An appliance factory feeds its assembly lines with parts in totes. People push the tote racks by hand, along aisles that end blind and are too narrow for a train to turn round. The factory needs a magnetic-tape-guided tunnel tugger AGV, together with its wheeled gravity rack. The vehicle drives under the rack, couples to it unaided, tows it either way and leaves it standing. It must also tow other carts.

Tape and floor tags are already laid. Stations have no power or air, only a fixed rail that rises 100 mm from a height of 1,500 mm, 28 mm right of the rack's centreline seen from the front. No full tote may leave the rack between stations. One person must be able to push a stopped vehicle aside. The floor is dry and indoors.

The maker is a sheet-metal and machine shop. Its deburring drum takes pieces up to 300 mm, and there is no money for hard moulds for the body.

| Target or limit | Value |
|---|---|
| Volume | 100 sets a year |
| Build cost aim | €8,000 a set |
| Towed load, slope | 500 kg, up to 2° |
| Speed | at least 40 m/min |
| Work on one charge | 8 h |
| Length, width, height with rack | 1,700 × 1,000 × 1,800 mm |
| Mass, vehicle and empty rack | at most 200 kg |
| Floor dips | up to 6 mm |
| Tote | 555 × 360 × 235 mm, 20 kg full |
| Full totes: in at front, out at rear | 1,300 and 1,195 mm high, ±10 |
| Empties: in at rear, lifted out at front | 550 and 430 mm high, ±10 |
| Tote speed at its stop | at most 0.5 m/s |
| Push from the station's rail | at most 40 N |
| Loaded rack left standing | stable on 5° |
| Safety | ISO 3691-4 |

## Design

**What the train asks of the wheels**

1. I take 160 kg for vehicle and rack, so the heaviest train is 660 kg. On 2°, with 3 per cent rolling resistance, it needs 660 × 9.81 × (0.035 + 0.03) = 420 N. For a tow pin I take 1,000 N, as if 500 kg were stopped at 2 m/s². The wheels' grip gives less, but the cart first takes up its play.

**Grip in both directions**

2. I use two identical drive units, 640 mm apart, one at each end. One unit with fixed rear wheels is cheaper, but has half the grip and steers well only one way. Each unit weighs about 171 N and its spring adds 294 N, so the drive wheels carry 930 N. At a friction coefficient of 0.5 they pull 465 N. One unit would pull about 232 N and fail on the slope.

3. Each unit swivels 90° either way and is steered by the speed difference of its two wheels. Steering motors would add two drives and their cost. A Hall sensor on the swivel axis reads the angle.

4. Each wheel has a 150 W brushless motor with a 20:1 gearhead and a brake. A motor is 165 mm long, so two cannot lie end to end in the 240 mm between the wheels. They lie ahead of and behind the axle, facing opposite ways between cheeks 170 mm apart. A chain with 19 and 30 teeth brings the ratio to 31.6:1. Four wheels at 12.5 N m give 50 / 0.075 = 667 N, so grip sets the limit, not the motors. Chain pull is 12.5 / 0.0455 = 275 N. Each wheel carries about 232 N on two 6204 bearings.

**Wheels that follow the floor, and let go of it**

5. Four casters steady the body. Each drive unit slides on a 60 mm column in a bronze bush: 8 mm down for dips and 27 mm up. It also rocks 2.9° each way, which is 14 mm across the 280 mm track.

6. To push the vehicle by hand, a worm gearmotor lifts each unit with a crank of 20 mm throw. The spring then gives 460 N and the unit weighs 171 N, so at most 631 × 0.02 = 12.6 N m, plus friction, against 25 N m rated. The crank has its own 3205 bearing, so the gearmotor gives only torque. The worm locks itself.

**Coupling without a helper**

7. Two 30 mm pins stand 350 mm apart. On one central pin the rack could yaw some 15° before its legs met the flanks. The pins rise between two long tubes of the rack, and clamp joints on the tubes stop them fore and aft with 1.5 mm of play.

8. A spring raises each pin and a crank only pulls it down, so a pin under a misplaced hitch waits instead of jamming. The crank needs 101 N × 0.02 m = 2 N m plus friction; its motor is rated at 15. At 1,000 N, 39.5 mm above the bush, the bored pin bears 39,500 / 2,530 = 16 MPa. Optical sensors must see tape on the hitch before the pins go up.

**A rack that is light but stands**

9. The rack is of 28 mm ribbed aluminium tube with bought clamp joints. Plain steel tube of 1.5 mm wall weighs 0.98 kg/m against about 0.55. With 22 m of tube, aluminium saves about 9 kg and needs no welding jig.

10. The station heights fix the slopes: 8.5° to the rear above, 10° to the front below. The casters sit 252 mm from mid-length, as far out as the joints' sockets allow.

**Holding a tote without power**

11. The gate hangs from a fixed bar and shuts by its weight. Weight alone would not hold a rolling tote, so a latch hooks a catch keyed to the bar. The station's rail lifts a roller on the latch, which first frees the hook and then swings the gate.

12. Free rolling over about 320 mm would bring a tote to some 0.85 m/s. A bought centrifugal brake roller holds it to 0.3 m/s until 10 mm before the gate. Empties below would reach some 0.95 m/s on their 10°, so they have a magnetic brake roller of their own, which holds them to 0.3 m/s right up to a fixed bar. An empty of 1.7 kg pulls with at most 1.7 × 9.81 × 0.175 = 2.9 N, and the roller bears half its weight or more, 8.2 N, so a friction coefficient of 0.36 is enough.

**A shift's energy at this price**

13. Two 12 V, 38 Ah lead batteries hold 912 Wh; a shift at 90 W takes 720. Lithium would be lighter, but the mass limit leaves room for 24 kg of lead and the cost aim favours it.

**Stopping people-side and rack-side**

14. The wheel brakes give 0.3 × 31.6 / 0.075 × 4 = 505 N, of which grip passes 465, against 226 N on the slope. The loaded rack would start to tip at an estimated 2.1 m/s², so the stop buttons brake on a ramp of 1.8. A 660 kg train cannot follow it: its grip gives only 465 / 660 = 0.7 m/s². If power fails at full speed, all brakes close at once, and with one full tote 465 / 180 = 2.6 m/s² would tip the rack. One end's brakes must close later; how is still open. A scanner slows the vehicle to 0.12 m/s, at which the bumper's 25 mm of travel is meant to suffice.

**Making, at 100 sets a year**

- Chassis: S235 sheet, laser-cut, bent and welded. Sheet needs no patterns, as castings would. Sheets over 300 mm that hands meet get 0.4 mm chamfers, not drawn yet; smaller ones are tumbled.
- Hoods and bumpers: 3 mm ABS, vacuum formed over raised tools, so walls have 3° of draft. Injection moulds are ruled out by the brief.
- Consoles: routed ABS plate. Fascias: cut from 1 mm ABS sheet.
- Columns, sleeves, pins, axles and hubs: turned. Columns and pins are also ground.
- Treads: polyurethane rubber, cast on aluminium hubs.
- Lift brackets: milled aluminium. Lift cranks: turned and milled C45.
- Rack tubes: sawn from one extrusion and anodised.
- Bought: motors, chains, bearings, bushes, casters, roller tracks, clamp joints, batteries, sensors and switchgear.

**Assembly, cables and service**

1. Weld and coat the chassis; fit skins, casters, scanners, bumpers, sleeves, pins and lift units.
2. Build each drive unit aside and raise it into its sleeve from below.
3. Fit lift disc, spring, seat and top beam. The 60 mm beam screws start before the spring bears.
4. Fit electrics and batteries. Motor cables drop through a grommet and loop round the column on a tray, with slack for the swivel. No cable goes to the rack.
5. Close hoods, decks and hatch. Hood leads have slack and plugs, so a hood lifts off still connected.
6. Build the rack upward from its hitch, fit the gate, then couple and test.

The batteries lift out once hatch, strap and leads are off.

**Check against the brief**

- Volume: met by the processes above; no part needs a hard body mould.
- Cost: not costed, so €8,000 isn't shown; the parts list must be priced before release. Lead batteries, self-steering units, formed hoods and bought joints serve it.
- 500 kg on 2°: calculated at 465 N against 420 on an even floor; to be tested, since it rests on the assumed friction of 0.5. With both units in 6 mm dips the margin is almost gone: 428 N, where a vehicle and rack a tenth heavier need 431. Stronger drive springs have to be worked out. This rack's hitch stops hold by clamp friction and are not meant for 500 kg; heavy carts need a steel catch. That is missed until one has been worked out for the factory's own carts.
- Speed: met, 95 rpm × π × 0.15 m = 45 m/min.
- 8 h: 79 per cent of nominal capacity at an assumed 90 W; to be tested with aged batteries. Missed with 500 kg all shift: half of it on the move takes 0.5 × 194 × 0.75 / 0.83 = 88 W with gear losses, electronics 28 W, together 928 Wh. That needs larger batteries or a mid-shift charge; the factory has yet to state its loads.
- Size: met, 1,504 mm long, 880 wide with casters swung out, 1,600 high, and under 1,700 with the gate up.
- Mass: estimated at 160 kg; to be weighed, as it may come out a tenth higher.
- 6 mm dips: met by the drive wheels, with 8 mm of drop. Met by calculation when the vehicle drives under a rack whose casters stand in such a dip. With one end's wheels in the dip and all casters trailing inward, the end tube sinks 6 × 580 / 444 = 7.8 mm. Level with the other buttons, the stop buttons would have only 6 mm of room, so they sit 6 mm deeper, in wells of the consoles, which are thicker under them only. That leaves them 12 − 7.8 = 4.2 mm, and the power knob's guard 10 − 7.8 = 2.2 mm.
- Tote size and station heights: met; roller tops at the track ends are at 1,297, 1,196, 548 and 428 mm.
- Tote speed: estimated 0.37 m/s for full totes and 0.3 for empties; to be tested. That the lower brake roller doesn't stop empties short of the front is to be tested too.
- Rail push: estimated 30 N; to be tested.
- Standing on 5°: estimated to tip only at 8° with one full tote above; to be tested. Missed as to rolling away, since the rack's casters have no brakes. The rack needs a brake that springs on and that a rising tow pin lets off; whether the pin's spring can do that, and still draw a braked rack into line, has to be worked out.
- No tote lost between stations: the latch holds the gate; its impact strength is to be tested. At the open front, even a dead stop on 2° sends a tote only 0.75² / (2 × 9.81 × sin 6.5°) = 0.25 m up the 0.29 m of free track.
- Pushing aside: met with power on, at 160 × 9.81 × 0.03 = 47 N on the level, once any latched stop button is released and the reset button pressed. Missed with flat batteries until they are revived, since lift and brake release both need 24 V. A portable 24 V charging pack therefore comes with the vehicle and revives them through the charge socket; it isn't in the model yet. The two lifts take only 2 × 60 W × 3 s = 360 J, or 0.1 Wh, and five minutes at 10 A bring 20 Wh. The contactors stay open while the pack is plugged in, so the lifts run only once it is out and the reset button pressed; how long flat batteries need until the lift runs is to be tested.
- ISO 3691-4: missed. At full speed the train needs about 0.4 m to stop, and 0.75² / (2 × 0.36) = 0.8 m down the slope, far beyond the bumper's travel, and the scanner is an ordinary one. Both ends need safety scanners of performance level d, with a stop field longer than the tested stopping distance and wider than the 880 mm rack; they will strain the €8,000. Such scanners are some 100 mm wide and the scanner's doorway is 66, so the sensor slot in the nose has to be worked out anew round them. The model below has neither these scanners, nor the rack's brake, nor the heavy carts' catch, nor the later closing of one end's brakes, nor stronger drive springs, nor the charging pack yet, and its release waits for all six.
- Tight spots: the power knob's guard passes 10 mm under the rack's end tube, and the stop buttons 12. The lowered pins pass 7.5 mm under the hitch stops, but only 1.5 when the rack stands in a 6 mm dip, and the end tube's joints then clear the screws of the pin guides by only 1.2; tolerances have still to be summed, and the fit is to be tested.

design.py (build123d, millimetres) builds the pieces and their assembly, and ends with product, the parts list, where each made piece names the folder of its shop programs. Its other words: bodies: what moves as one, the first standing still; joins: how the copies of a body hold; joints: a tree, each at 0 in the pose drawn; stops: copies that meet at the end of a range; couples: gears, screws, belts and cables; followers: pushed along until they touch; rolls: how it runs on the floor; springs: their two ends; cables: drawn only; order: each copy with the way it comes from, and how far; show: about six seconds of the product at work; along: threaded on before the wire is fixed; carries: the load of its use; yearly: how many are made in a year; spec: the ratings, loads, sizes and flows of such a product; drives: what moves each axis; tools: tool points with their payload. Part 1 of 5:

FILE: design.py
"""Two-way tunnel tugger AGV under a gravity tote rack.

x runs across the vehicle, y along it, z up. One end of the vehicle is drawn, toward -y;
the other is the same end turned half round, without screen and power button.
Names that end in _S are distances from mid-length.
"""

import functools
import math

from build123d import *


# ------------------------------------------------------------------ body
HALF_WIDTH = 210
DECK_Z = 280
SKIRT_Z = 20
NOSE_S = 718
NOSE_CORNER_R, NOSE_ANGLE, NOSE_FLAT = 70, 27, 4
SKIN_T = 1.5
EDGE_BREAK = 0.4  # chamfer on the cut edges of the sheets that are too large to tumble
SKIN_END_S, SKIN_FALL_S, SKIN_END_Z = 613, 440, 256
GAP_LOW_Z, GAP_HIGH_Z, GAP_END_S = 130, 148, 490  # the dark gap along the flank
BROW_Z, BROW_BEND_S = 183, 555
STRIP_T, STRIP_LOW_Z, STRIP_END_Z = 1, 229, 216
BAND_T, BAND_LOW_Z = 2, 58
DECK_T, DECK_END_S, HATCH_S, SEAM = 2, 377, 132, 1
DECK_SCREWS = [(x, -s) for x in (-185, 185) for s in (241, 362)]
DECK_PAD_SIZE, DECK_PAD_PIN_X, DECK_PAD_DRIVE_X = (20, 40), 47, 40
HATCH_SCREWS = [(x, y) for x in (-185, 185) for y in (-100, 100)]
SOUNDER_AT, SOUNDER_D, SOUNDER_SCREW_Y = (158, -240), 36, 24
GRILLE_D, GRILLE_PITCH = 5, 12
RACK_SENSOR_AT, RACK_SENSOR_HOLE_D = (39, -144), 10  # under a hitch tube
HATCH_HOLE_X, HATCH_HOLE_D = 108, 6  # a hook lifts the hatch by them, and they vent the batteries
HATCH_RIB, HATCH_RIB_WALL, HATCH_RIB_R, HATCH_RIB_Y = (346, 40, 20), 1.5, 3, 72

# ------------------------------------------------------------------ welded chassis
SIDE_T, SIDE_END_S, SIDE_LOW_Z, SIDE_FLANGE = 3, 605, 24, 33
SIDE_X = HALF_WIDTH - SKIN_T
INNER_X = SIDE_X - SIDE_T
SIDE_TOP_Z = DECK_Z - DECK_T
SIDE_WINDOW, SIDE_WINDOW_AT = (300, 70), (330, 80)
UPPER_STUDS = [(-455, 167), (-260, 245), (0, 245), (260, 245), (455, 167)]
LOWER_STUDS = [(y, 70) for y in (-570, -145, 145, 570)]
PLATE_T = 5
MID_Z = 190  # top of the middle deck
FLOOR_Z, FLOOR_S = 105, 502  # top and rear edge of the nose floor
WELL_T, WELL_S, WELL_Z = 3, 108, 30
MID_WINDOW, MID_WINDOW_S = (160, 34), 552
LOOP_HOLE_D, LOOP_HOLE_AT = 34, (0, -241)
LEAD_HOLE_D, LAMP_HOLE_D, PIN_LEAD_HOLE_D = 10, 6, 14
WALL_T = 1.5
WALL_LINE = [(45, -660), (150, -627), (204, -594)]
WALL_WINDOW, CHARGE_Z = (66, 73), 145
SWING_R = 192  # room for a drive unit to swivel

# ------------------------------------------------------------------ hood, console and bumper
SHELL_T = 3
HOOD_DRAFT, BUMPER_DRAFT = 3, 3  # vacuum formed
DOME_S, DOME_R, DOME_BLEND, DOME_SLOPE = 402, 234, 40, 18
HOOD_EDGE_R = 5
CONSOLE_R, CONSOLE_HALF, CONSOLE_T, CONSOLE_LEDGE = 222, 198, 17, 5
CONSOLE_PLAY = 0.6
CONSOLE_HEAD_D = 11.2  # ISO 10642 M5
CONSOLE_SCREWS = [(-187, -463), (187, -463)]
RECESS_R, RECESS_HALF, RECESS_S, RECESS_DEPTH, RECESS_CORNER = 190, 177, 400, 12, 5
TAB_HALF, TAB_S = 55, 563
FASCIA_T = 1
FASCIA_Z = DECK_Z - RECESS_DEPTH + FASCIA_T
SCREEN_S, SCREEN_SIZE = 476, (200, 146)
SCREEN_CUTOUT, SCREEN_CUTOUT_R = (172, 120), 5
SCREEN_STUDS = [(x, y) for x in (-93, 93) for y in (-64, 64)]
STOP_AT, POWER_AT = (-131, -444), (131, -444)
BUTTON_HOLE_D = 22.3  # IEC 60947-5-1
LEGEND_D, LEGEND_T = 58, 1
BUTTON_Z = FASCIA_Z + LEGEND_T
MUSHROOM_D, MUSHROOM_HEIGHT = 38, 19  # it passes 12 mm under the rack, or 4 when the rack stands in a dip
STOP_WELL, STOP_WELL_D, STOP_PAD_D = 5, 59, 72  # the stop buttons sit in wells, under which the console is thicker
STOP_Z = DECK_Z - RECESS_DEPTH - STOP_WELL
KNOB_D, KNOB_HEIGHT, KNOB_GUARD_D, KNOB_GUARD_HEIGHT, KNOB_GUARD_T = 38, 13, 54, 15, 1.5
RESET_AT, RELEASE_AT, KEY_HOLE_D = (-122, -500), (122, -500), 16.2
BUMPER_S, BUMPER_TRAVEL, BUMPER_TOP_Z = 752, 25, 55
BUMPER_BACK_S = SIDE_END_S + BUMPER_TRAVEL
BUMPER_R, BUMPER_CORNER_R, BUMPER_EDGE_R = 545, 30, 20
BOBBINS = [(-125, -655), (0, -700), (125, -655)]
SWITCHES, SWITCH_SCREW_X = [(-70, -612), (70, -612)], 19
SCANNER_S, SCANNER_SIZE, SCANNER_SCREW_X = 668, 60, 20
READER_S, READER_SCREWS = 555, [(-32, 0), (32, 0)]
LAMP_X, LAMP_SIZE, LAMP_INSET = 90, 8, 4
REFLECTOR_S, REFLECTOR_Z, REFLECTOR_LENGTH = 574, 177, 60

# ------------------------------------------------------------------ drive unit
DRIVE_S = 320
WHEEL_D, WHEEL_WIDTH, TRACK, RIM_D = 150, 40, 280, 120
AXLE_Z, AXLE_D = WHEEL_D / 2, 20
BEARING_D, BEARING_WIDTH, BEARING_RING_D = 47, 14, 28.6  # 6204
FRAME_T, CHEEK_X = 6, 85
CHEEK_LOW_Z, CHEEK_TOP_Z, CHEEK_BACK, CHEEK_FRONT = 26, 124, 36, 150
WEB_LOW_Z, WEB_TOP_Z, WEB_PLAY = 50, 122, 0.5
HUB_X, HUB_SPIGOT_D, HUB_NECK_D, HUB_BORE_D = 104, 56, 78, 41
HUB_RECESS_D, HUB_RECESS = 100, 8
HUB_RIM_Z = (TRACK - WHEEL_WIDTH) / 2 - HUB_X
HUB_LENGTH = HUB_RIM_Z + WHEEL_WIDTH
HUB_SEAT_Z = HUB_LENGTH - HUB_RECESS - BEARING_WIDTH
HUB_SEAT_D = BEARING_D - 0.02  # N7
SPACER_D, CAP_T = 28, 5
COLLAR_LENGTH = HUB_X - CHEEK_X - FRAME_T
SPACER_LENGTH = HUB_SEAT_Z - BEARING_WIDTH
AXLE_LENGTH = 2 * (HUB_X + HUB_SEAT_Z + BEARING_WIDTH - 1)
CHAIN_PITCH, CHAIN_ROLLER_D, CHAIN_WIDTH, SPROCKET_T = 9.525, 6.35, 13.5, 5.3  # ISO 606 06B-1
CHAIN_LINKS, CHAIN_CENTRES, WHEEL_TEETH, MOTOR_TEETH = 46, 101, 30, 19
SPROCKET_BOLT_R, SPROCKET_HUB_D = 33.5, 40
GUARD_T, GUARD_HALF, GUARD_FRONT, GUARD_BACK, GUARD_FLANGE = 1.5, 52.5, 139, 52, 18
GUARD_LIFT, GUARD_SCREWS = 25, [(-88, -43), (-88, 43)]
MOTOR_FLANGE, MOTOR_BOLT_R, MOTOR_OFFSET, MOTOR_SHAFT_D, MOTOR_PILOT_D = 90, 52, 18, 18, 40
MOTOR_LENGTH, CHAIN_SET = 165, 4
JACK_AT, JACK_LENGTH = (60, 98), 20  # x, z of the screw that pushes a motor out to tension its chain
TRAY_T, TRAY_HALF, TRAY_RIM = 2, 72, 20
CABLE_GUARD_D, CABLE_GUARD_T, CABLE_GUARD_LENGTH = 90, 2, 32
CLAMP_Y, CLAMP_Z, CLAMP_WAYS = -92, 145, [(-83, 7), (-93, 7), (-102, 4)]  # each way's y and diameter
TAPE_BRACKET_T, TAPE_BRACKET_Y, TAPE_BRACKET_Z = 3, 153, (32, 72)
TAPE_BRACKET_SCREWS = [(-140, 42), (-140, 62)]
TAPE_Z, TAPE_SIZE, TAPE_SCREWS = 30, (140, 17, 25), [(-55, 44), (55, 44)]
ROCK_Z, ROCK_D, ROCK_BUSH_D, ROCK_RANGE = 108, 16, 20, 2.9

# ------------------------------------------------------------------ swivel column and lift
COLUMN_D, COLUMN_FOOT_Z, COLUMN_TOP_Z = 60, 86.5, 229.5
COLUMN_FLAT, COLUMN_FLAT_Z, COLUMN_BOLT_R = 24, 128, 24.5
POCKET_D, POCKET_Z = 38, 145
RUN_PLAY, BUSH_GRIP = 0.06, 0.04  # a bush is sold oversize outside
SWIVEL_RANGE, LIFT_STROKE, DROP_STROKE = 90, 27, 8
SLEEVE_D, SLEEVE_BORE, SLEEVE_BUSH, SLEEVE_LIP = 80, 70, 60, 8.5  # its lip reaches down into the cable guard
SLEEVE_FLANGE_D, SLEEVE_FLANGE_T, SLEEVE_BOLT_R = 112, 6, 48
SLEEVE_TOP_Z = COLUMN_TOP_Z - DROP_STROKE
LIFT_DISC_D, LIFT_DISC_T, LUG_R = 114, 6, 67.5
LIFT_SKEW = 22  # the lift unit stands so far round the column, which lays its motor between isolator and side plate
STOP_R, STOP_ANGLE = 66, 43  # two of the beam's posts stand here, each side of the lift unit, and end the swivel
DOWEL_D, DOWEL_GRIP = 8, 0.02  # ISO 2338 m6 dowels are pressed into holes from undersize dowel reamers
BEAM_Z, BEAM_T, BEAM_HALF, BEAM_EDGE = 267, 6, 58, 11
INNER_POST, OUTER_POST = (45, 124), (63, 365)  # x, s
BEAM_POST_D, BEAM_POST_THREAD, BEAM_SCREW_LENGTH = 16, 15, 60  # the screws start before the spring bears, and let it right off
POST_LENGTH, CONSOLE_POST_LENGTH = BEAM_Z - MID_Z, DECK_Z - CONSOLE_T - MID_Z
THRUST_BORE, THRUST_D, THRUST_T = 20, 35, 10  # 51104
SEAT_D, SEAT_T = 35, 4
SEAT_Z = BEAM_Z - THRUST_T - SEAT_T
# 294 N each: 930 N on the drive wheels for a pull of 460 N, and 400 N left on the casters to steady the body
DRIVE_SPRING = {"wire": 4, "outer": 35, "active_coils": 14, "free_length": 155, "fitted_length": SEAT_Z - POCKET_Z}
ROD_FLATS, ROD_LENGTH, ROD_PLAY = 10, 90, 0.2
MAGNET_D, MAGNET_T, ANGLE_SENSOR_D, ANGLE_SCREW_X = 12, 3, 26, 22

# ------------------------------------------------------------------ crank units of lift and tow pin
CRANK_Z, CRANK_THROW, CRANK_T, CRANK_HUB_D, CRANK_BOSS_D = 227, 20, 10, 30, 18
FLAG_R, FLAG_WIDTH = 36, 14
CRANK_SHAFT_D, CRANK_KEY = 12, 4  # DIN 6885
ROLLER_D, ROLLER_WIDTH = 19, 11
GEAR_D, GEAR_PILOT_D, GEAR_BOLT_R = 52, 28, 20
PLANET_LENGTH, DC_MOTOR_LENGTH, DC_BRAKE_D, DC_BRAKE_LENGTH, DC_PLUG = 70, 90, 46, 28, 4
WORM_CASE, WORM_CASE_X, WORM_DROP, WORM_BOLT, WORM_PLUG_X = (85, 66, 52), -9.5, 6, 24, -42  # from the output shaft
BRACKET_T, BRACKET_GAP, BRACKET_WIDTH, BRACKET_TOP, BRACKET_FOOT = 4, 4, 110, 28, 38
BRACKET_FACE = CRANK_T + BRACKET_GAP
BRACKET_SCREW_X, BRACKET_SCREW_Z = 44, 38
PROX_X, PROX_GAP, PROX_LENGTH, RACK_SENSOR_LENGTH = 34, 1, 30, 45
FLAT_PROX, FLAT_PROX_Y, FLAT_PROX_SCREW_Y, FLAT_PROX_HEAD = (8, 23, 6), 6.5, 10, 3
LIFT_CRANK_X, PIN_CRANK_X, LIFT_RATIO, PIN_RATIO = 58, -46, 450, 169
PIN_MOTOR_X, PIN_LEAD_S = PIN_CRANK_X - BRACKET_FACE - BRACKET_T - PLANET_LENGTH - GEAR_D / 2, 128
LIFT_BORE, LIFT_BEARING_D, LIFT_BEARING_WIDTH, LIFT_RING_D = 25, 52, 20.6, 38  # 3205
LIFT_FACE, LIFT_BLOCK, LIFT_HUB_END = CRANK_T + PROX_GAP, (84, 70, 27.5), 34
LIFT_BACK, LIFT_SCREW_X, LIFT_SCREW_Z = LIFT_FACE + LIFT_BLOCK[2], 34, 32
WORM_SCREW_SEAT, WORM_SCREW_LENGTH = 47, 60

# ------------------------------------------------------------------ tow pin
PIN_S, PIN_D, PIN_TOP_Z = 175, 30, 325
PIN_LEAD = 8  # draws a hitch that stands 11 mm off on to the pin, or 9 mm with all its side play used
PIN_STROKE = 2 * CRANK_THROW
PIN_FOOT_Z = CRANK_Z + CRANK_THROW - ROLLER_D / 2
PIN_BORE_D, PIN_BORE_DEPTH, PIN_BOLT_R = 13.5, 68, 11
PIN_DISC_D, PIN_DISC_T = 88, 4
GUIDE_D, GUIDE_BORE, GUIDE_BUSH, GUIDE_LIP = 46, 38, 30, 2  # the wiper sits on the bush, under the chamfer of the lowered pin
GUIDE_FLANGE_D, GUIDE_FLANGE_T, GUIDE_BOLT_R = 70, 8, 29
PIN_SENSOR_ANGLE, PIN_BRACKET_R, PIN_BRACKET_T, PIN_BRACKET_SCREWS = -45, 57, 3, [(-10, 17), (10, 17)]
# 45 N raised, against 16 N of weight and wiper drag, and 101 N pulled down; shot-peened, for millions of strokes
PIN_SPRING = {"wire": 1.6, "outer": 12.4, "active_coils": 38, "free_length": 148, "fitted_length": PIN_FOOT_Z + PIN_BORE_DEPTH - MID_Z}

# ------------------------------------------------------------------ casters
CASTER_PLATE_T, CASTER_RACE_D, CASTER_RACE = 3, 44, 14
BODY_CASTERS = [(-135, -540), (135, -540)]
BODY_CASTER = {"wheel": 75, "width": 25, "height": FLOOR_Z - PLATE_T, "trail": 25}
BODY_CASTER_BOLTS = [(x, y) for x in (-27, 27) for y in (-27, 27)]

# ------------------------------------------------------------------ electrics
BATTERY_SIZE, BATTERY_GAP = (165, 197, 170), 11
BATTERY_STOP, BATTERY_STOP_LENGTH = 10, 180
BATTERY_TOP_Z = WELL_Z + BATTERY_SIZE[2]
PAD_SIZE, PAD_X, PAD_SQUEEZE = (20, 180, 6), 17, 2
HOLD_Z = BATTERY_TOP_Z + PAD_SIZE[2] - PAD_SQUEEZE
HOLD_T, HOLD_WIDTH, HOLD_LEG_S, HOLD_END_S = 2, 56, 101, 128
HOLD_SCREWS = [(-18, -118), (18, -118)]
# The switchgear stands under the consoles: its size, the way of its length, and its places on a middle deck
MODULES = {
    "Terminal block": ((140, 84, 39), 0, [(0, -482)]), "Radio": ((60, 40, 22), 0, [(0, -660)]),
    "Safety relay": ((131, 112, 36), 0, [(0, -476)]), "Contactor": ((81, 37, 44), 90, [(160, -505), (100, -505)]),
    "Isolator": ((48, 48, 46), 90, [POWER_AT]),
}
MODULE_EAR, ISOLATOR_SHAFT, ISOLATOR_SHAFT_Z = 7, 6, 268
DRIVER_AT, DRIVER_SIZE = (-123, -355), (100, 130, 38)
DRIVER_SCREWS = [(x, y) for x in (-44, 44) for y in (-45, 45)]
BOARD_AT, BOARD_SIZE, BOARD_T, BOARD_LIFT = (116, -164), (108, 102), 1.6, 8
BOARD_SCREWS, BOARD_HOLE_D = [(x, y) for x in (-49, 49) for y in (-46, 46)], 3.2
BOARD_PLUGS = {
    "supply": (-10, 41), "nose": (45, 12), "sounder": (45, -24), "lift motor": (30, -41), "pin motor": (12, -41), "driver": (-10.5, -41), "tape": (-31, -42),
    **{name: (-46, 12 * k - 36) for k, name in enumerate(("wheels up", "wheels down", "pin up", "angle", "pin home", "pin down", "rack"))},
}
TIE_POST_AT, TIE_Z, TIE_Y = (-44, -241), 24, 5
JUNCTION_S, JUNCTION_SIZE, JUNCTION_SCREW_X = 600, (150, 30, 22), 82

# ------------------------------------------------------------------ rack
TUBE_D, TUBE_CORE_D, TUBE_BORE_D, RIB_TOP, RIB_ROOT = 28, 24, 20, 9, 7.5
RACK_WIDTH, RACK_LENGTH = 655, 715  # between the uprights' centres
RACK_X, RACK_Y = RACK_WIDTH / 2, RACK_LENGTH / 2
UPRIGHT_LOW_Z, UPRIGHT_TOP_Z = 115, 1535
OUTRIGGER_Z, LOW_Z, TOP_Z, STRIKER_RAIL_Z = 132, 309, 1518, 854
LOWER_LANE_Z, UPPER_LANE_Z = (408, 535), (1283, 1176)  # front, rear
SIDE_RAILS_Z = (OUTRIGGER_Z, LOW_Z, 596, 1340, TOP_Z)
FRONT_RAILS_Z = (LOW_Z, LOWER_LANE_Z[0], 496, UPPER_LANE_Z[0])
REAR_RAILS_Z = (LOW_Z, LOWER_LANE_Z[1], STRIKER_RAIL_Z, UPPER_LANE_Z[1])
JOINT_D, JOINT_SEAT, JOINT_LENGTH = 33, 30, 54
OUTRIGGER, STUB_LENGTH = 80, 70
HITCH_X, HITCH_PLAY = 35, 1.5
TARGET_LENGTH, TARGET_T, TARGET_ARC = 18, 0.4, (-35, 108)  # the arc runs outward from straight down
TOP_BAR_Y, TOP_BAR_LENGTH, CROSSING = -65, 710, 42
GATE_Z, GATE_LENGTH, GATE_POST_X, GATE_RANGE = 1578, 605, 283.5, 80
HANGER_X = 105
HANGER_LENGTH = 200
GATE_ROLLER_X, GATE_ROLLER_Y, GATE_ROLLER_DROP, GATE_ROLLER_D, GATE_ROLLER_WIDTH = 28, 90, 43, 62, 25
LATCH_X, LATCH_T, LATCH_DROP, LATCH_BOSS_D, LATCH_RANGE = 84, 6, 73, 20, 20
LATCH_HOOK, LATCH_NOSE, LATCH_THROAT = (-23, 3), (-40, 1), -7  # from its pivot
LATCH_STOP_R, LATCH_STOP_D, LATCH_BUSH_D = 22, 6, 9
CATCH_X, CATCH_D, CATCH_DROP, CATCH_PLAY, CATCH_KEY_PLAY = 82, 44, LATCH_DROP + 3.5, 0.5, 0.3
GATE_TIE_T, GATE_TIE_WIDTH, GATE_TIE_DROP, GATE_TIE_REACH, GATE_TIE_SCREW = 5, 44, 138, (80, 56), 12
STRIKER_X, STRIKER_SLOPE, STRIKER_LENGTH = 25, 40, 180
STRIKER_PLATE, STRIKER_PLATE_AT, STRIKER_SCREW, STRIKER_SLOT = (120, 100, 2), 85, 25, (36, 14)
LOWER_TRACKS_X, UPPER_TRACKS_X = (-170, 0, 170), (-170, 0, 170)  # alike, so that one brake frame fits both lanes
TRACK_WIDTH, TRACK_LENGTH, TRACK_DEPTH, TRACK_HEIGHT, TRACK_T = 54, 684, 24, 35, 1.2
TRACK_ROLLER_D, TRACK_ROLLER_PITCH, TRACK_ROLLERS, TRACK_TOP = 13, 15, 45, 17
TRACK_SCREW_Y = 318
BRAKE_D, BRAKE_LENGTH, BRAKE_T, BRAKE_SCREW_Y = 40, 104, 2, 15
# It stands proud of the track rollers, so it bears half a full tote or more: 97 N, where 42 N holds it. The tote comes off it 10 mm before the gate.
BRAKE_PROUD, BRAKE_Y = 2, -42
HOOK_T, HOOK_TONGUE, HOOK_SCREW_X, HOOK_SCREW_Z = 2, 58, 17, -16.5
PILOT_D = 3.3  # for ST 4.2 tapping screws
STRAP_T, STRAP_WIDTH, STRAP_WRAP, STRAP_Y = 3, 30, 70, 35
STRAP_SPACER_D, STRAP_SQUEEZE = 12, 0.6
RACK_CASTER_Y = 252  # off the vehicle, with 20 kg on the upper lane only, the rack stands a slope of 8 degrees
RACK_CASTER = {"wheel": 80, "width": 30, "height": OUTRIGGER_Z - TUBE_D / 2 - STRAP_T, "trail": 30}
TOTE_SIZE, TOTE_X, TOTE_BAND, TOTE_RIB = (555, 360, 235), 20, 47, 13
TOTE_RIBS_X, TOTE_RIBS_Y = (64, 152, 240), (50, 125)

CLEARANCE = {3: 3.4, 4: 4.5, 5: 5.5, 6: 6.6, 8: 9}  # ISO 273
CLINCH = {5: (6.4, 8.7, 2), 6: (8.7, 11, 4)}  # hole, body, height
PITCH = {3: 0.5, 4: 0.7, 5: 0.8, 6: 1, 8: 1.25}
BASE = (Align.CENTER, Align.CENTER, Align.MIN)
CENTRE = [(0, 0)]


# ================================================================== features
def polar(r, angle, about=(0, 0)):
    return (about[0] + r * math.cos(math.radians(angle)), about[1] + r * math.sin(math.radians(angle)))


def bolt_circle(r, count=4, start=45, about=(0, 0)):
    return [polar(r, start + 360 * k / count, about) for k in range(count)]


def moved(spots, by):
    return [(x + by[0], y + by[1]) for x, y in spots]


def pair(x, y=0):
    return [(-x, y), (x, y)]


def boss(d, z0, z1, spots=CENTRE, on=Plane.XY, mode=Mode.ADD):
    """Cylinders on the piece being built, from z0 to z1 along the plane's normal."""
    with Locations(*[on.location * Pos(x, y, z0) for x, y in spots]):
        Cylinder(d / 2, z1 - z0, align=BASE, mode=mode)


def bore(d, z0, z1, spots=CENTRE, on=Plane.XY):
    boss(d, z0, z1, spots, on, Mode.SUBTRACT)


def block(width, depth, z0, z1, spots=CENTRE, on=Plane.XY, radius=0, mode=Mode.ADD):
    """Rectangular pads on the piece being built, with rounded upright edges if a radius is given."""
    with BuildSketch(on.offset(z0)) as outline:
        with Locations(*spots):
            RectangleRounded(width, depth, radius) if radius else Rectangle(width, depth)
    extrude(outline.sketch, z1 - z0, dir=on.z_dir, mode=mode)


def pocket(width, depth, z0, z1, spots=CENTRE, on=Plane.XY, radius=0):
    block(width, depth, z0, z1, spots, on, radius, Mode.SUBTRACT)


def section(points, on=Plane.XZ):
    """A closed outline; on the XZ plane, the (radius, z) half section of a round piece."""
    with BuildSketch(on) as outline:
        with BuildLine():
            Polyline(*points, close=True)
        make_face()
    return outline.sketch


def bent_section(points, t, r, on):
    """The section of a bent sheet, t thick, that lies to the left of the points; r is the inside radius."""
    ways = [(Vector(b) - Vector(a)).normalized() for a, b in zip(points, points[1:])]
    lefts = [Vector(-w.Y, w.X) for w in ways]
    mitres = [lefts[0], *[(a + b) / (1 + a.dot(b)) for a, b in zip(lefts, lefts[1:])], lefts[-1]]
    far = [Vector(p) + m * t for p, m in zip(points, mitres)]
    turns_left = [a.cross(b).Z > 0 for a, b in zip(ways, ways[1:])]
    with BuildSketch(on) as outline:
        with BuildLine():
            FilletPolyline(*points, radius=[r + t if left else r for left in turns_left])
            FilletPolyline(*far, radius=[r if left else r + t for left in turns_left])
            Line(points[0], far[0])
            Line(points[-1], far[-1])
        make_face()
    return outline.sketch


def round_piece(profile):
    with BuildPart() as piece:
        revolve(section(profile), Axis.Z)
    return piece.part


def ring_profile(outer, inner, length, edge=0.5):
    """A ring with both ends chamfered outside."""
    return [(inner / 2, 0), (outer / 2 - edge, 0), (outer / 2, edge), (outer / 2, length - edge), (outer / 2 - edge, length), (inner / 2, length)]


def hexagon(across_flats, z0, z1, spots=CENTRE, on=Plane.XY, mode=Mode.ADD):
    with BuildSketch(on.offset(z0)) as outline:
        with Locations(*spots):
            RegularPolygon(across_flats / 2, 6, major_radius=False)
    extrude(outline.sketch, z1 - z0, dir=on.z_dir, mode=mode)


def nose_plan(inset, back_s):
    """The nose seen from above, inset from the skin: a front arc, two short flats, two corners and straight flanks."""
    sin, cos = math.sin(math.radians(NOSE_ANGLE)), math.cos(math.radians(NOSE_ANGLE))
    front_r = (HALF_WIDTH - NOSE_FLAT * cos - NOSE_CORNER_R * (1 - sin)) / sin
    front = (0, front_r - NOSE_S)
    corner = polar(NOSE_FLAT, NOSE_ANGLE, polar(front_r - NOSE_CORNER_R, NOSE_ANGLE - 90, front))
    arc_end = polar(front_r - inset, NOSE_ANGLE - 90, front)
    turn = [polar(NOSE_CORNER_R - inset, a, corner) for a in (NOSE_ANGLE - 90, -30, 0)]
    with BuildSketch() as plan:
        with BuildLine():
            ThreePointArc((-arc_end[0], arc_end[1]), (0, inset - NOSE_S), arc_end)
            for side in (-1, 1):
                a, b, c, d = [(side * x, y) for x, y in (arc_end, *turn)]
                Line(a, b)
                ThreePointArc(b, c, d)
                Line(d, (d[0], -back_s))
            Line(*pair(turn[-1][0], -back_s))
        make_face()
    return plan.sketch


def nose_plate_plan(back_s):
    """A plate that lies between the side plates and fills the nose beyond them."""
    with BuildSketch() as plan:
        add(nose_plan(BAND_T, SIDE_END_S))
        with Locations((0, -(back_s + SIDE_END_S) / 2)):
            Rectangle(2 * INNER_X, SIDE_END_S - back_s)
    return plan.sketch


def drafted(inset, rise, draft):
    """The inset of a drafted wall, rise above its foot."""
    return inset + rise * math.tan(math.radians(draft))


# ================================================================== chassis
DRIVE_AT, PIN_AT = (0, -DRIVE_S), (0, -PIN_S)
BRACKET_SPOTS = [(PIN_CRANK_X - BRACKET_SCREW_Z, -PIN_S + y) for y in (-BRACKET_SCREW_X, BRACKET_SCREW_X)]
LIFT_SPOTS = [polar(x, LIFT_SKEW + 90, polar(LIFT_CRANK_X + LIFT_SCREW_Z, LIFT_SKEW, DRIVE_AT)) for x in (-LIFT_SCREW_X, LIFT_SCREW_X)]
PIN_MOTOR_AT, PIN_LEAD_AT = (PIN_MOTOR_X, -PIN_S), (PIN_MOTOR_X, -PIN_LEAD_S)
SOUNDER_SPOT = (SOUNDER_AT[0], SOUNDER_AT[1] - SOUNDER_SCREW_Y)
SLEEVE_SPOTS = bolt_circle(SLEEVE_BOLT_R, about=DRIVE_AT)
BEAM_POSTS = [*[polar(STOP_R, LIFT_SKEW + angle, DRIVE_AT) for angle in (-STOP_ANGLE, STOP_ANGLE)], (-OUTER_POST[0], -OUTER_POST[1]), *pair(INNER_POST[0], -INNER_POST[1])]
PIN_BRACKET_SPOTS = [polar(x, PIN_SENSOR_ANGLE - 90, polar(PIN_BRACKET_R + y, PIN_SENSOR_ANGLE, PIN_AT)) for x, y in PIN_BRACKET_SCREWS]
MODULE_SPOTS = {name: [polar(side * (size[0] / 2 + MODULE_EAR), way, at) for at in places for side in (-1, 1)] for name, (size, way, places) in MODULES.items()}
LAMP_LEADS = pair(LAMP_X + 10, -694)
MID_TAPS = {
    6: LIFT_SPOTS,
    5: SLEEVE_SPOTS + BRACKET_SPOTS + HOLD_SCREWS,
    4: moved(DRIVER_SCREWS, DRIVER_AT) + PIN_BRACKET_SPOTS + pair(JUNCTION_SCREW_X, -JUNCTION_S) + [SOUNDER_SPOT, TIE_POST_AT] + sum(MODULE_SPOTS.values(), []),
    3: moved(BOARD_SCREWS, BOARD_AT),
}
CASTER_SPOTS = [spot for caster in BODY_CASTERS for spot in moved(BODY_CASTER_BOLTS, caster)]
SWITCH_SPOTS = [spot for switch in SWITCHES for spot in moved(pair(SWITCH_SCREW_X), switch)]
FLOOR_TAPS = {6: BOBBINS, 4: SWITCH_SPOTS + moved(READER_SCREWS, (0, -READER_S))}
SIDE_NUTS = [(x - SIDE_X, y) for x, y in DECK_SCREWS + [(-x, -y) for x, y in DECK_SCREWS] + HATCH_SCREWS if x > 0]


def make_side_plate():
    """Its outer face is x = 0; the top flange carries the decks."""
    with BuildPart() as plate:
        extrude(bent_section([(0, SIDE_LOW_Z), (0, SIDE_TOP_Z), (-SIDE_FLANGE, SIDE_TOP_Z)], SIDE_T, SIDE_T, Plane.XZ), SIDE_END_S, both=True)
        pocket(600, 200, -50, 1, pair(DECK_END_S - 5 + 300, MID_Z + 100), Plane.YZ, radius=6)  # room for the hoods
        pocket(GEAR_D + 6, GEAR_D + 8, SIDE_TOP_Z - SIDE_T, SIDE_TOP_Z, [(-PIN_MOTOR_X - SIDE_X, PIN_S)], radius=4)  # lets the pin's gearmotor down
        pocket(*SIDE_WINDOW, -SIDE_T, 0, pair(*SIDE_WINDOW_AT), Plane.YZ, radius=20)
        bore(CLEARANCE[5], -SIDE_T, 0, UPPER_STUDS + LOWER_STUDS, Plane.YZ)
        bore(CLINCH[5][0], SIDE_TOP_Z - SIDE_T, SIDE_TOP_Z, SIDE_NUTS)
    return plate.part


def make_battery_well():
    """A channel that ties the side plates together; its floor's top is z = 0."""
    top = MID_Z - PLATE_T - WELL_Z
    with BuildPart() as well:
        extrude(bent_section([(-WELL_S, top), (-WELL_S, -WELL_T), (WELL_S, -WELL_T), (WELL_S, top)], WELL_T, WELL_T, Plane.YZ), INNER_X, both=True)
        pocket(120, 80, -WELL_S, WELL_S, pair(95, top / 2), Plane.XZ, radius=20)  # vents
    return well.part


def make_battery_stop():
    with BuildPart() as stop:
        block(BATTERY_STOP, BATTERY_STOP_LENGTH, 0, BATTERY_STOP)
    return stop.part


def make_middle_deck():
    """Carries the swivel, the tow pin and the electrics, and roofs the sensor slot."""
    with BuildPart() as deck:
        extrude(nose_plate_plan(WELL_S - WELL_T), PLATE_T, dir=(0, 0, 1))
        pocket(*MID_WINDOW, 0, PLATE_T, [(0, -MID_WINDOW_S)], radius=12)
        bore(SLEEVE_D + 0.4, 0, PLATE_T, [DRIVE_AT])
        bore(LOOP_HOLE_D, 0, PLATE_T, [LOOP_HOLE_AT])
        bore(LAMP_HOLE_D, 0, PLATE_T, LAMP_LEADS)
        bore(DOWEL_D - DOWEL_GRIP, 0, PLATE_T, [PIN_AT])
        bore(CLEARANCE[8], 0, PLATE_T, BEAM_POSTS)
        bore(GEAR_D + 4, 0, PLATE_T, [PIN_MOTOR_AT])
        bore(PIN_LEAD_HOLE_D, 0, PLATE_T, [PIN_LEAD_AT])
        bore(CLEARANCE[5], 0, PLATE_T, CONSOLE_SCREWS)
        for size, spots in MID_TAPS.items():
            bore(size, 0, PLATE_T, spots)
    return deck.part


def make_nose_floor():
    """The floor of the sensor slot; casters, tag reader and bumper hang under it."""
    with BuildPart() as floor:
        extrude(nose_plate_plan(FLOOR_S), PLATE_T, dir=(0, 0, 1))
        bore(2 * SWING_R, 0, PLATE_T, [DRIVE_AT])
        bore(CLINCH[6][0], 0, PLATE_T, CASTER_SPOTS)
        bore(LEAD_HOLE_D, 0, PLATE_T, SWITCHES + [(0, -READER_S)])
        bore(CLEARANCE[5], 0, PLATE_T, pair(SCANNER_SCREW_X, -SCANNER_S))
        for size, spots in FLOOR_TAPS.items():
            bore(size, 0, PLATE_T, spots)
    return floor.part


def make_front_slot_wall():
    """The back of the sensor slot, with a doorway for the scanner."""
    with BuildPart() as wall:
        extrude(bent_section([(-x, y) for x, y in reversed(WALL_LINE)] + WALL_LINE, WALL_T, WALL_T, Plane.XY), MID_Z - PLATE_T - FLOOR_Z, dir=(0, 0, 1))
        pocket(WALL_WINDOW[0], 20, 0, WALL_WINDOW[1], [(0, WALL_LINE[0][1])])
    return wall.part


WALL_A, WALL_B = (Vector(-x, y, CHARGE_Z - FLOOR_Z) for x, y in WALL_LINE[:2])
CHARGE_FACE = Plane((WALL_A + WALL_B) / 2, x_dir=WALL_A - WALL_B, z_dir=(WALL_A - WALL_B).cross(Vector(0, 0, 1)))


def make_rear_slot_wall():
    """The charge socket sits in it, where a plug reaches it with the rack coupled."""
    with BuildPart() as wall:
        add(make_front_slot_wall())
        bore(BUTTON_HOLE_D, -2 * WALL_T, WALL_T, on=CHARGE_FACE)
    return wall.part


def make_nose_band():
    with BuildPart() as band:
        with BuildSketch():
            add(nose_plan(0, SIDE_END_S))
            add(nose_plan(BAND_T, SIDE_END_S - 1), mode=Mode.SUBTRACT)
        extrude(amount=FLOOR_Z - BAND_LOW_Z, dir=(0, 0, 1))
    return band.part


# ================================================================== skins and decks
def make_upper_skin():
    """Drawn flat: x along the vehicle, y up."""
    with BuildPart() as skin:
        with BuildSketch():
            with BuildLine():
                Line((0, DECK_Z), (SKIN_FALL_S, DECK_Z))
                TangentArc((SKIN_FALL_S, DECK_Z), (SKIN_END_S, SKIN_END_Z), tangent=(1, 0))
                Polyline((SKIN_END_S, SKIN_END_Z), (SKIN_END_S, BROW_Z), (BROW_BEND_S, BROW_Z))
                TangentArc((BROW_BEND_S, BROW_Z), (GAP_END_S, GAP_HIGH_Z), tangent=(-1, 0))
                Polyline((GAP_END_S, GAP_HIGH_Z), (0, GAP_HIGH_Z), (0, DECK_Z))
            make_face()
            mirror(about=Plane.YZ)
        extrude(amount=SKIN_T, dir=(0, 0, 1))
        bore(4, 0, SKIN_T, UPPER_STUDS)
    return skin.part


def make_lower_skin():
    end = SIDE_END_S - SEAM / 2
    with BuildPart() as skin:
        outline = [(-end, SKIRT_Z), (end, SKIRT_Z), (end, FLOOR_Z), (GAP_END_S, GAP_LOW_Z), (-GAP_END_S, GAP_LOW_Z), (-end, FLOOR_Z)]
        extrude(section(outline, Plane.XY), SKIN_T)
        bore(4, 0, SKIN_T, LOWER_STUDS)
    return skin.part


def make_rub_strip():
    """Stainless strip along the top of the flank, where a cart may brush it."""
    with BuildPart() as strip:
        with BuildSketch():
            with BuildLine():
                Line((0, DECK_Z - SEAM), (SKIN_FALL_S, DECK_Z - SEAM))
                TangentArc((SKIN_FALL_S, DECK_Z - SEAM), (SKIN_END_S, SKIN_END_Z - SEAM), tangent=(1, 0))
                Line((SKIN_END_S, SKIN_END_Z - SEAM), (SKIN_END_S, STRIP_END_Z))
                TangentArc((SKIN_FALL_S, STRIP_LOW_Z), (SKIN_END_S, STRIP_END_Z), tangent=(1, 0))
                Polyline((SKIN_FALL_S, STRIP_LOW_Z), (0, STRIP_LOW_Z), (0, DECK_Z - SEAM))
            make_face()
            mirror(about=Plane.YZ)
        extrude(amount=STRIP_T, dir=(0, 0, 1))
    return strip.part


def make_deck():
    start = HATCH_S + SEAM
    with BuildPart() as deck:
        block(2 * SIDE_X - SEAM, DECK_END_S - start, 0, DECK_T, [(0, -(start + DECK_END_S) / 2)], radius=2)
        bore(GUIDE_FLANGE_D + 2, 0, DECK_T, [PIN_AT])
        bore(RACK_SENSOR_HOLE_D, 0, DECK_T, [RACK_SENSOR_AT])
        bore(CLEARANCE[5], 0, DECK_T, DECK_SCREWS)
        with Locations(SOUNDER_AT), GridLocations(GRILLE_PITCH, GRILLE_PITCH, 4, 3):
            Hole(GRILLE_D / 2)
    return deck.part


def make_battery_hatch():
    with BuildPart() as hatch:
        block(2 * SIDE_X - SEAM, 2 * HATCH_S, 0, DECK_T, radius=2)
        bore(CLEARANCE[5], 0, DECK_T, HATCH_SCREWS)
        bore(HATCH_HOLE_D, 0, DECK_T, pair(HATCH_HOLE_X))
    return hatch.part


def make_hatch_rib():
    """Box tube under the hatch, from flange to flange."""
    (length, width, height), wall = HATCH_RIB, HATCH_RIB_WALL
    with BuildPart() as rib:
        block(width, height, -length / 2, length / 2, on=Plane.YZ, radius=HATCH_RIB_R)
        pocket(width - 2 * wall, height - 2 * wall, -length / 2, length / 2, on=Plane.YZ, radius=HATCH_RIB_R - wall)
    return rib.part


# ================================================================== hood, console and bumper
@functools.cache
def hood_body(wall, low_z, back_s):
    """The hood as a solid, wall inside its show face: a drafted skirt under a flat-topped dome."""
    slope = math.radians(DOME_SLOPE)
    corner, reach = (DOME_R - wall * math.tan(slope / 2), DECK_Z - wall), 120
    rim = (corner[0] + reach, corner[1] - reach * math.tan(slope))
    with BuildPart() as body:
        loft([Pos(0, 0, z) * nose_plan(drafted(SKIN_T + wall, z - MID_Z, HOOD_DRAFT), back_s) for z in (low_z, DECK_Z + 5)], ruled=True)
        with BuildSketch(Plane.XZ.offset(DOME_S)):
            with BuildLine():
                FilletPolyline((0, corner[1]), corner, rim, radius=DOME_BLEND - wall)
                Polyline(rim, (rim[0], low_z - 1), (0, low_z - 1), (0, corner[1]))
            make_face()
        revolve(axis=Axis((0, -DOME_S, 0), (0, 0, 1)), revolution_arc=360, mode=Mode.INTERSECT)
        skirt = [f for f in body.faces() if abs(f.normal_at().Z) < 0.1 and f.center().Y < -back_s - 1]
        edge = [e for f in skirt for e in f.edges() if e.bounding_box().min.Z > low_z + 30]
        fillet(edge, HOOD_EDGE_R - wall)
    return body.part


def console_plan(r, half, back_s):
    """A disc about the dome's centre, cut off at both sides and at the back."""
    with BuildSketch() as plan:
        side = -DOME_S - math.sqrt(r**2 - half**2)
        with BuildLine():
            ThreePointArc((-half, side), (0, -DOME_S - r), (half, side))
            Polyline((half, side), (half, -back_s), (-half, -back_s), (-half, side))
        make_face()
    return plan.sketch


def recess_plan(inset):
    with BuildSketch() as plan:
        add(console_plan(RECESS_R - inset, RECESS_HALF - inset, RECESS_S + inset))
        with Locations((0, inset - TAB_S)):
            Rectangle(2 * (TAB_HALF + inset), 60, align=(Align.CENTER, Align.MAX), mode=Mode.SUBTRACT)
        fillet(plan.vertices(), RECESS_CORNER)
    return plan.sketch


def hood_opening():
    with BuildSketch() as plan:
        add(console_plan(CONSOLE_R + CONSOLE_PLAY, CONSOLE_HALF + CONSOLE_PLAY, DECK_END_S - 15))
        fillet(plan.vertices(), 6)
    return plan.sketch


def make_hood():
    with BuildPart() as hood:
        add(hood_body(0, MID_Z + SEAM / 2, DECK_END_S + SEAM))
        add(hood_body(SHELL_T, MID_Z - 5, DECK_END_S - 20), mode=Mode.SUBTRACT)
        extrude(Pos(0, 0, DECK_Z - 10) * hood_opening(), 20, dir=(0, 0, 1), mode=Mode.SUBTRACT)
    return hood.part


def panel_holes(z0, z1):
    pocket(*SCREEN_CUTOUT, z0, z1, [(0, -SCREEN_S)], radius=SCREEN_CUTOUT_R)
    bore(BUTTON_HOLE_D, z0, z1, [STOP_AT, POWER_AT])
    bore(KEY_HOLE_D, z0, z1, [RESET_AT, RELEASE_AT])
    bore(CLEARANCE[4], z0, z1, moved(SCREEN_STUDS, (0, -SCREEN_S)))


def make_console():
    """Its top is z = 0. The hood is cemented to the ledge round its front."""
    with BuildPart() as console:
        extrude(console_plan(CONSOLE_R, CONSOLE_HALF, DECK_END_S + SEAM), CONSOLE_T, dir=(0, 0, -1))
        extrude(Pos(0, 0, -SHELL_T) * console_plan(CONSOLE_R + CONSOLE_LEDGE, CONSOLE_HALF, DECK_END_S + SEAM), CONSOLE_T - SHELL_T, dir=(0, 0, -1))
        extrude(recess_plan(0), RECESS_DEPTH, dir=(0, 0, -1), mode=Mode.SUBTRACT)
        boss(STOP_PAD_D, -CONSOLE_T - STOP_WELL, -CONSOLE_T, [STOP_AT])
        bore(STOP_WELL_D, -RECESS_DEPTH - STOP_WELL, -RECESS_DEPTH, [STOP_AT])
        panel_holes(-CONSOLE_T - STOP_WELL, 0)
        with Locations(*CONSOLE_SCREWS):
            CounterSinkHole(CLEARANCE[5] / 2, CONSOLE_HEAD_D / 2, counter_sink_angle=90)
    return console.part


def make_front_fascia():
    with BuildPart() as fascia:
        extrude(recess_plan(SEAM / 2), FASCIA_T, dir=(0, 0, 1))
        panel_holes(0, FASCIA_T)
        bore(STOP_WELL_D, 0, FASCIA_T, [STOP_AT])
    return fascia.part


def make_rear_fascia():
    """The rear console has only a stop button; this blank covers its other openings."""
    with BuildPart() as fascia:
        extrude(recess_plan(SEAM / 2), FASCIA_T, dir=(0, 0, 1))
        bore(STOP_WELL_D, 0, FASCIA_T, [STOP_AT])
    return fascia.part


def bumper_plan(inset, back_s):
    r, half = BUMPER_R - inset, HALF_WIDTH - inset
    side = BUMPER_R - BUMPER_S - math.sqrt(r**2 - half**2)
    with BuildSketch() as plan:
        with BuildLine():
            ThreePointArc((-half, side), (0, inset - BUMPER_S), (half, side))
            Polyline((half, side), (half, -back_s), (-half, -back_s), (-half, side))
        make_face()
        fillet(plan.vertices().sort_by(Axis.Y)[:2], BUMPER_CORNER_R - inset)
    return plan.sketch


@functools.cache
def bumper_body(wall, low_z, back_s):
    with BuildPart() as body:
        loft([Pos(0, 0, z) * bumper_plan(drafted(wall, z - SKIRT_Z, BUMPER_DRAFT), back_s) for z in (low_z, BUMPER_TOP_Z - wall)], ruled=True)
        fillet(body.edges().group_by(Axis.Z)[-1].sort_by(Axis.Y)[:-1], BUMPER_EDGE_R - wall)
    return body.part


def make_bumper():
    """Hangs on three rubber bobbins. A blow shears them and swings two switches' levers.

    They trip after 3 mm. From creep speed, 0.12 m/s, a train of 660 kg then stops in 14 mm, or in 18 mm down a slope of 2 degrees.
    """
    with BuildPart() as bumper:
        add(bumper_body(0, SKIRT_Z, BUMPER_BACK_S))
        add(bumper_body(SHELL_T, SKIRT_Z - 5, BUMPER_BACK_S - 20), mode=Mode.SUBTRACT)
        bore(CLEARANCE[6], BUMPER_TOP_Z - 10, BUMPER_TOP_Z, BOBBINS)
    return bumper.part


def post_profile(d, length=POST_LENGTH):
    return ring_profile(d, 0, length)


def drill_depth(thread, depth):
    """How deep the tapping drill's full diameter goes under a blind thread."""
    return depth + 5 * PITCH[thread]


def tapped_hole(thread, depth, spots, on):
    """Blind threads into the face that lies in the plane."""
    bore(thread, -depth, 0, spots, on)
    bore(thread - PITCH[thread], -drill_depth(thread, depth), 0, spots, on)


CONSOLE_POST = (12, 5)  # diameter, thread


def make_beam_post():
    """M8 below and M6 above, with room between them for the long beam screw."""
    with BuildPart() as post:
        revolve(section(post_profile(BEAM_POST_D)), Axis.Z)
        bore(6, 0, POST_LENGTH)
        bore(6.8, 0, POST_LENGTH - BEAM_POST_THREAD)
        bore(8, 0, BEAM_POST_THREAD)
    return post.part


def make_console_post():
    d, thread = CONSOLE_POST
    with BuildPart() as post:
        revolve(section(post_profile(d, CONSOLE_POST_LENGTH)), Axis.Z)
        tapped_hole(thread, 3 * thread, CENTRE, Plane.XY.offset(CONSOLE_POST_LENGTH))
        tapped_hole(thread, 3 * thread, CENTRE, Plane.XY.reverse())
    return post.part


# ================================================================== drive unit
MOTOR_Y = MOTOR_OFFSET - CHAIN_CENTRES
MOTOR_BOLTS = bolt_circle(MOTOR_BOLT_R, about=(MOTOR_Y, AXLE_Z))
WEB_Y = COLUMN_FLAT + WEB_PLAY
GUARD_SPOTS = moved(GUARD_SCREWS, (0, AXLE_Z))

def make_drive_cheek():
    """Drawn flat: x along the vehicle, y up. The slots set the chain's tension."""
    with BuildPart() as cheek:
        block(CHEEK_FRONT + CHEEK_BACK, CHEEK_TOP_Z - CHEEK_LOW_Z, 0, FRAME_T, [((CHEEK_BACK - CHEEK_FRONT) / 2, (CHEEK_LOW_Z + CHEEK_TOP_Z) / 2)], radius=5)
        with BuildSketch():
            with Locations(*MOTOR_BOLTS):
                SlotCenterToCenter(CHAIN_SET, CLEARANCE[8])
            with Locations((-CHAIN_CENTRES, AXLE_Z)):
                SlotCenterToCenter(CHAIN_SET, MOTOR_PILOT_D + 0.4)
        extrude(amount=FRAME_T, mode=Mode.SUBTRACT)
        bore(AXLE_D, 0, FRAME_T, [(0, AXLE_Z)])
        bore(CLEARANCE[5], 0, FRAME_T, TAPE_BRACKET_SCREWS)
        bore(4, 0, FRAME_T, GUARD_SPOTS)
    return cheek.part


def make_drive_web():
    with BuildPart() as web:
        block(2 * CHEEK_X, WEB_TOP_Z - WEB_LOW_Z, 0, FRAME_T, [(0, (WEB_LOW_Z + WEB_TOP_Z) / 2)])
        bore(ROCK_D, 0, FRAME_T, [(0, ROCK_Z)])
        bore(6, 0, FRAME_T, [JACK_AT])
    return web.part


def make_cable_tray():
    """The cables' slack slides on it round the cable guard as the unit swivels; its tongue carries their clamp."""
    x, tongue = CHEEK_X + FRAME_T, -CLAMP_Y + 16
    with BuildPart() as tray:
        extrude(bent_section([(-x, TRAY_RIM), (-x, 0), (x, 0), (x, TRAY_RIM)], TRAY_T, TRAY_T, Plane.XZ), TRAY_HALF, both=True)
        block(40, tongue, 0, TRAY_T, [(0, -tongue / 2)], radius=6)
        bore(CABLE_GUARD_D + 0.4, 0, TRAY_T)
        bore(CLEARANCE[4], 0, TRAY_T, [(0, CLAMP_Y)])
    return tray.part


def make_cable_guard():
    """Stands on the webs and rises round the sleeve as the unit lifts, so that no cable can lie under the sleeve's end."""
    with BuildPart() as guard:
        boss(CABLE_GUARD_D, 0, CABLE_GUARD_LENGTH)
        bore(CABLE_GUARD_D - 2 * CABLE_GUARD_T, 0, CABLE_GUARD_LENGTH)
    return guard.part


AXLE_PROFILE = ring_profile(AXLE_D, 0, AXLE_LENGTH, 1)  # ground shafting, h6
AXLE_THREAD = 18


def make_axle():
    """A little shorter than the parts on it, so that its end screws clamp them against the cheeks."""
    with BuildPart() as axle:
        revolve(section(AXLE_PROFILE), Axis.Z)
        tapped_hole(8, AXLE_THREAD, CENTRE, Plane.XY.offset(AXLE_LENGTH))
        tapped_hole(8, AXLE_THREAD, CENTRE, Plane.XY.reverse())
    return axle.part


COLLAR_PROFILE = ring_profile(SPACER_D, AXLE_D + 0.2, COLLAR_LENGTH)
SPACER_PROFILE = ring_profile(SPACER_D, AXLE_D + 0.2, SPACER_LENGTH)
CAP_PROFILE = ring_profile(SPACER_D, CLEARANCE[8], CAP_T)


def make_axle_collar():
    return round_piece(COLLAR_PROFILE)


def make_axle_cap():
    return round_piece(CAP_PROFILE)


def make_bearing_spacer():
    return round_piece(SPACER_PROFILE)


HUB_OUTSIDE = [
    (HUB_SPIGOT_D / 2 - 0.5, 0), (HUB_SPIGOT_D / 2, 0.5), (HUB_SPIGOT_D / 2, SPROCKET_T), (HUB_NECK_D / 2, SPROCKET_T),
    (HUB_NECK_D / 2, HUB_RIM_Z), (RIM_D / 2, HUB_RIM_Z), (RIM_D / 2, HUB_LENGTH),
]
HUB_INSIDE = [
    (HUB_SEAT_D / 2 + 0.5, 0), (HUB_SEAT_D / 2, 0.5), (HUB_SEAT_D / 2, BEARING_WIDTH), (HUB_BORE_D / 2, BEARING_WIDTH),
    (HUB_BORE_D / 2, HUB_SEAT_Z), (HUB_SEAT_D / 2, HUB_SEAT_Z), (HUB_SEAT_D / 2, HUB_LENGTH - HUB_RECESS - 0.5), (HUB_SEAT_D / 2 + 0.5, HUB_LENGTH - HUB_RECESS),
    (HUB_RECESS_D / 2, HUB_LENGTH - HUB_RECESS), (HUB_RECESS_D / 2 + 2, HUB_LENGTH),
]
SPROCKET_BOLTS, HUB_THREAD = bolt_circle(SPROCKET_BOLT_R), 13


def make_wheel_hub():
    with BuildPart() as hub:
        revolve(section(HUB_OUTSIDE + HUB_INSIDE[::-1]), Axis.Z)
        tapped_hole(5, HUB_THREAD, SPROCKET_BOLTS, Plane.XY.offset(SPROCKET_T).reverse())
    return hub.part


def make_tread():
    """Moulded on the hub; its middle plane is z = 0."""
    half, r = WHEEL_WIDTH / 2, WHEEL_D / 2
    with BuildPart() as tread:
        with BuildSketch(Plane.XZ) as half_section:
            Polygon((RIM_D / 2, -half), (r, 1 - half), (r, half - 1), (RIM_D / 2, half), align=None)
            fillet(half_section.vertices().group_by(Axis.X)[-1], 3)
        revolve(axis=Axis.Z)
    return tread.part


def make_chain_guard():
    """Lies about the axle like the chain. With its two screws out it slides off forward, past the wheel."""
    t, start = GUARD_T, GUARD_T - GUARD_FRONT
    with BuildPart() as guard:
        channel = [(-GUARD_HALF, -GUARD_FLANGE), (-GUARD_HALF, 0), (GUARD_HALF, 0), (GUARD_HALF, -GUARD_FLANGE)]
        extrude(bent_section(channel, t, t, Plane.YZ.offset(start)), GUARD_BACK - start, dir=(1, 0, 0))
        extrude(bent_section([(-GUARD_FRONT, -GUARD_FLANGE), (-GUARD_FRONT, 0), (start + 5, 0)], t, t, Plane.XZ), GUARD_HALF - 4.5, both=True)
        with BuildSketch():
            SlotCenterPoint((-CHAIN_CENTRES / 2, 0), (CHAIN_SET / 2, 0), SPROCKET_HUB_D + 5)
            SlotCenterPoint((GUARD_BACK, 0), (0, 0), HUB_NECK_D + 5)
        extrude(amount=t, mode=Mode.SUBTRACT)
        bore(CLEARANCE[4], 0, t, GUARD_SCREWS)
    return guard.part


def make_tape_sensor_bracket():
    """Each drive unit has two, so that a sensor leads it whichever way it runs."""
    low, high = TAPE_BRACKET_Z
    front = -TAPE_BRACKET_Y - TAPE_BRACKET_T
    with BuildPart() as bracket:
        line = [(-TAPE_SIZE[0] / 2, front), (CHEEK_X, front), (CHEEK_X, TAPE_BRACKET_SCREWS[0][0] + 9)]
        extrude(bent_section(line, TAPE_BRACKET_T, TAPE_BRACKET_T, Plane.XY.offset(low)), high - low, dir=(0, 0, 1))
        bore(CLEARANCE[5], CHEEK_X - TAPE_BRACKET_T, CHEEK_X, TAPE_BRACKET_SCREWS, Plane.YZ)
        bore(CLEARANCE[4], TAPE_BRACKET_Y, -front, TAPE_SCREWS, Plane.XZ)
    return bracket.part


ROCK_GRIP = 2 * (WEB_Y + FRAME_T) + 0.6
ROCK_HEAD_D, ROCK_HEAD, CLIP_D, CLIP_T, ROCK_TIP = 22, 3, 12, 1.3, 3  # E-clip DIN 6799 12
ROCK_R = (ROCK_D - RUN_PLAY) / 2
ROCK_LENGTH = ROCK_GRIP + CLIP_T + ROCK_TIP
ROCK_OUTSIDE = [(ROCK_HEAD_D / 2, -ROCK_HEAD), (ROCK_HEAD_D / 2, 0), (ROCK_R, 0), (ROCK_R, ROCK_LENGTH - 1), (ROCK_R - 1, ROCK_LENGTH)]


def make_rock_shaft():
    with BuildPart() as shaft:
        revolve(section([(0, -ROCK_HEAD), *ROCK_OUTSIDE, (0, ROCK_LENGTH)]), Axis.Z)
        bore(ROCK_D + 1, ROCK_GRIP, ROCK_GRIP + CLIP_T + 0.05)
        boss(CLIP_D, ROCK_GRIP, ROCK_GRIP + CLIP_T + 0.05)
    return shaft.part


# ================================================================== swivel column and lift
COLUMN_LENGTH, COLUMN_R = COLUMN_TOP_Z - COLUMN_FOOT_Z, (COLUMN_D - RUN_PLAY) / 2
COLUMN_OUTSIDE = [(COLUMN_R, 0), (COLUMN_R, COLUMN_LENGTH - 1), (COLUMN_R - 1, COLUMN_LENGTH)]
COLUMN_BOLTS, COLUMN_THREAD, ROD_THREAD = bolt_circle(COLUMN_BOLT_R), 13, 11


def make_column():
    """Turns and slides in the sleeve. The drive frame rocks on its foot, and the spring stands in it."""
    with BuildPart() as column:
        revolve(section([(0, 0), *COLUMN_OUTSIDE, (0, COLUMN_LENGTH)]), Axis.Z)
        bore(POCKET_D, POCKET_Z - COLUMN_FOOT_Z, COLUMN_LENGTH)
        pocket(COLUMN_D, 10, 0, COLUMN_FLAT_Z - COLUMN_FOOT_Z, [(0, -COLUMN_FLAT - 5), (0, COLUMN_FLAT + 5)])
        bore(ROCK_BUSH_D, -COLUMN_FLAT, COLUMN_FLAT, [(0, ROCK_Z - COLUMN_FOOT_Z)], Plane.XZ)
        tapped_hole(5, COLUMN_THREAD, COLUMN_BOLTS, Plane.XY.offset(COLUMN_LENGTH))
        tapped_hole(6, ROD_THREAD, CENTRE, Plane.XY.offset(POCKET_Z - COLUMN_FOOT_Z))
    return column.part


SLEEVE_TOP = SLEEVE_TOP_Z - MID_Z
SLEEVE_LOW = SLEEVE_TOP - SLEEVE_BUSH - SLEEVE_LIP
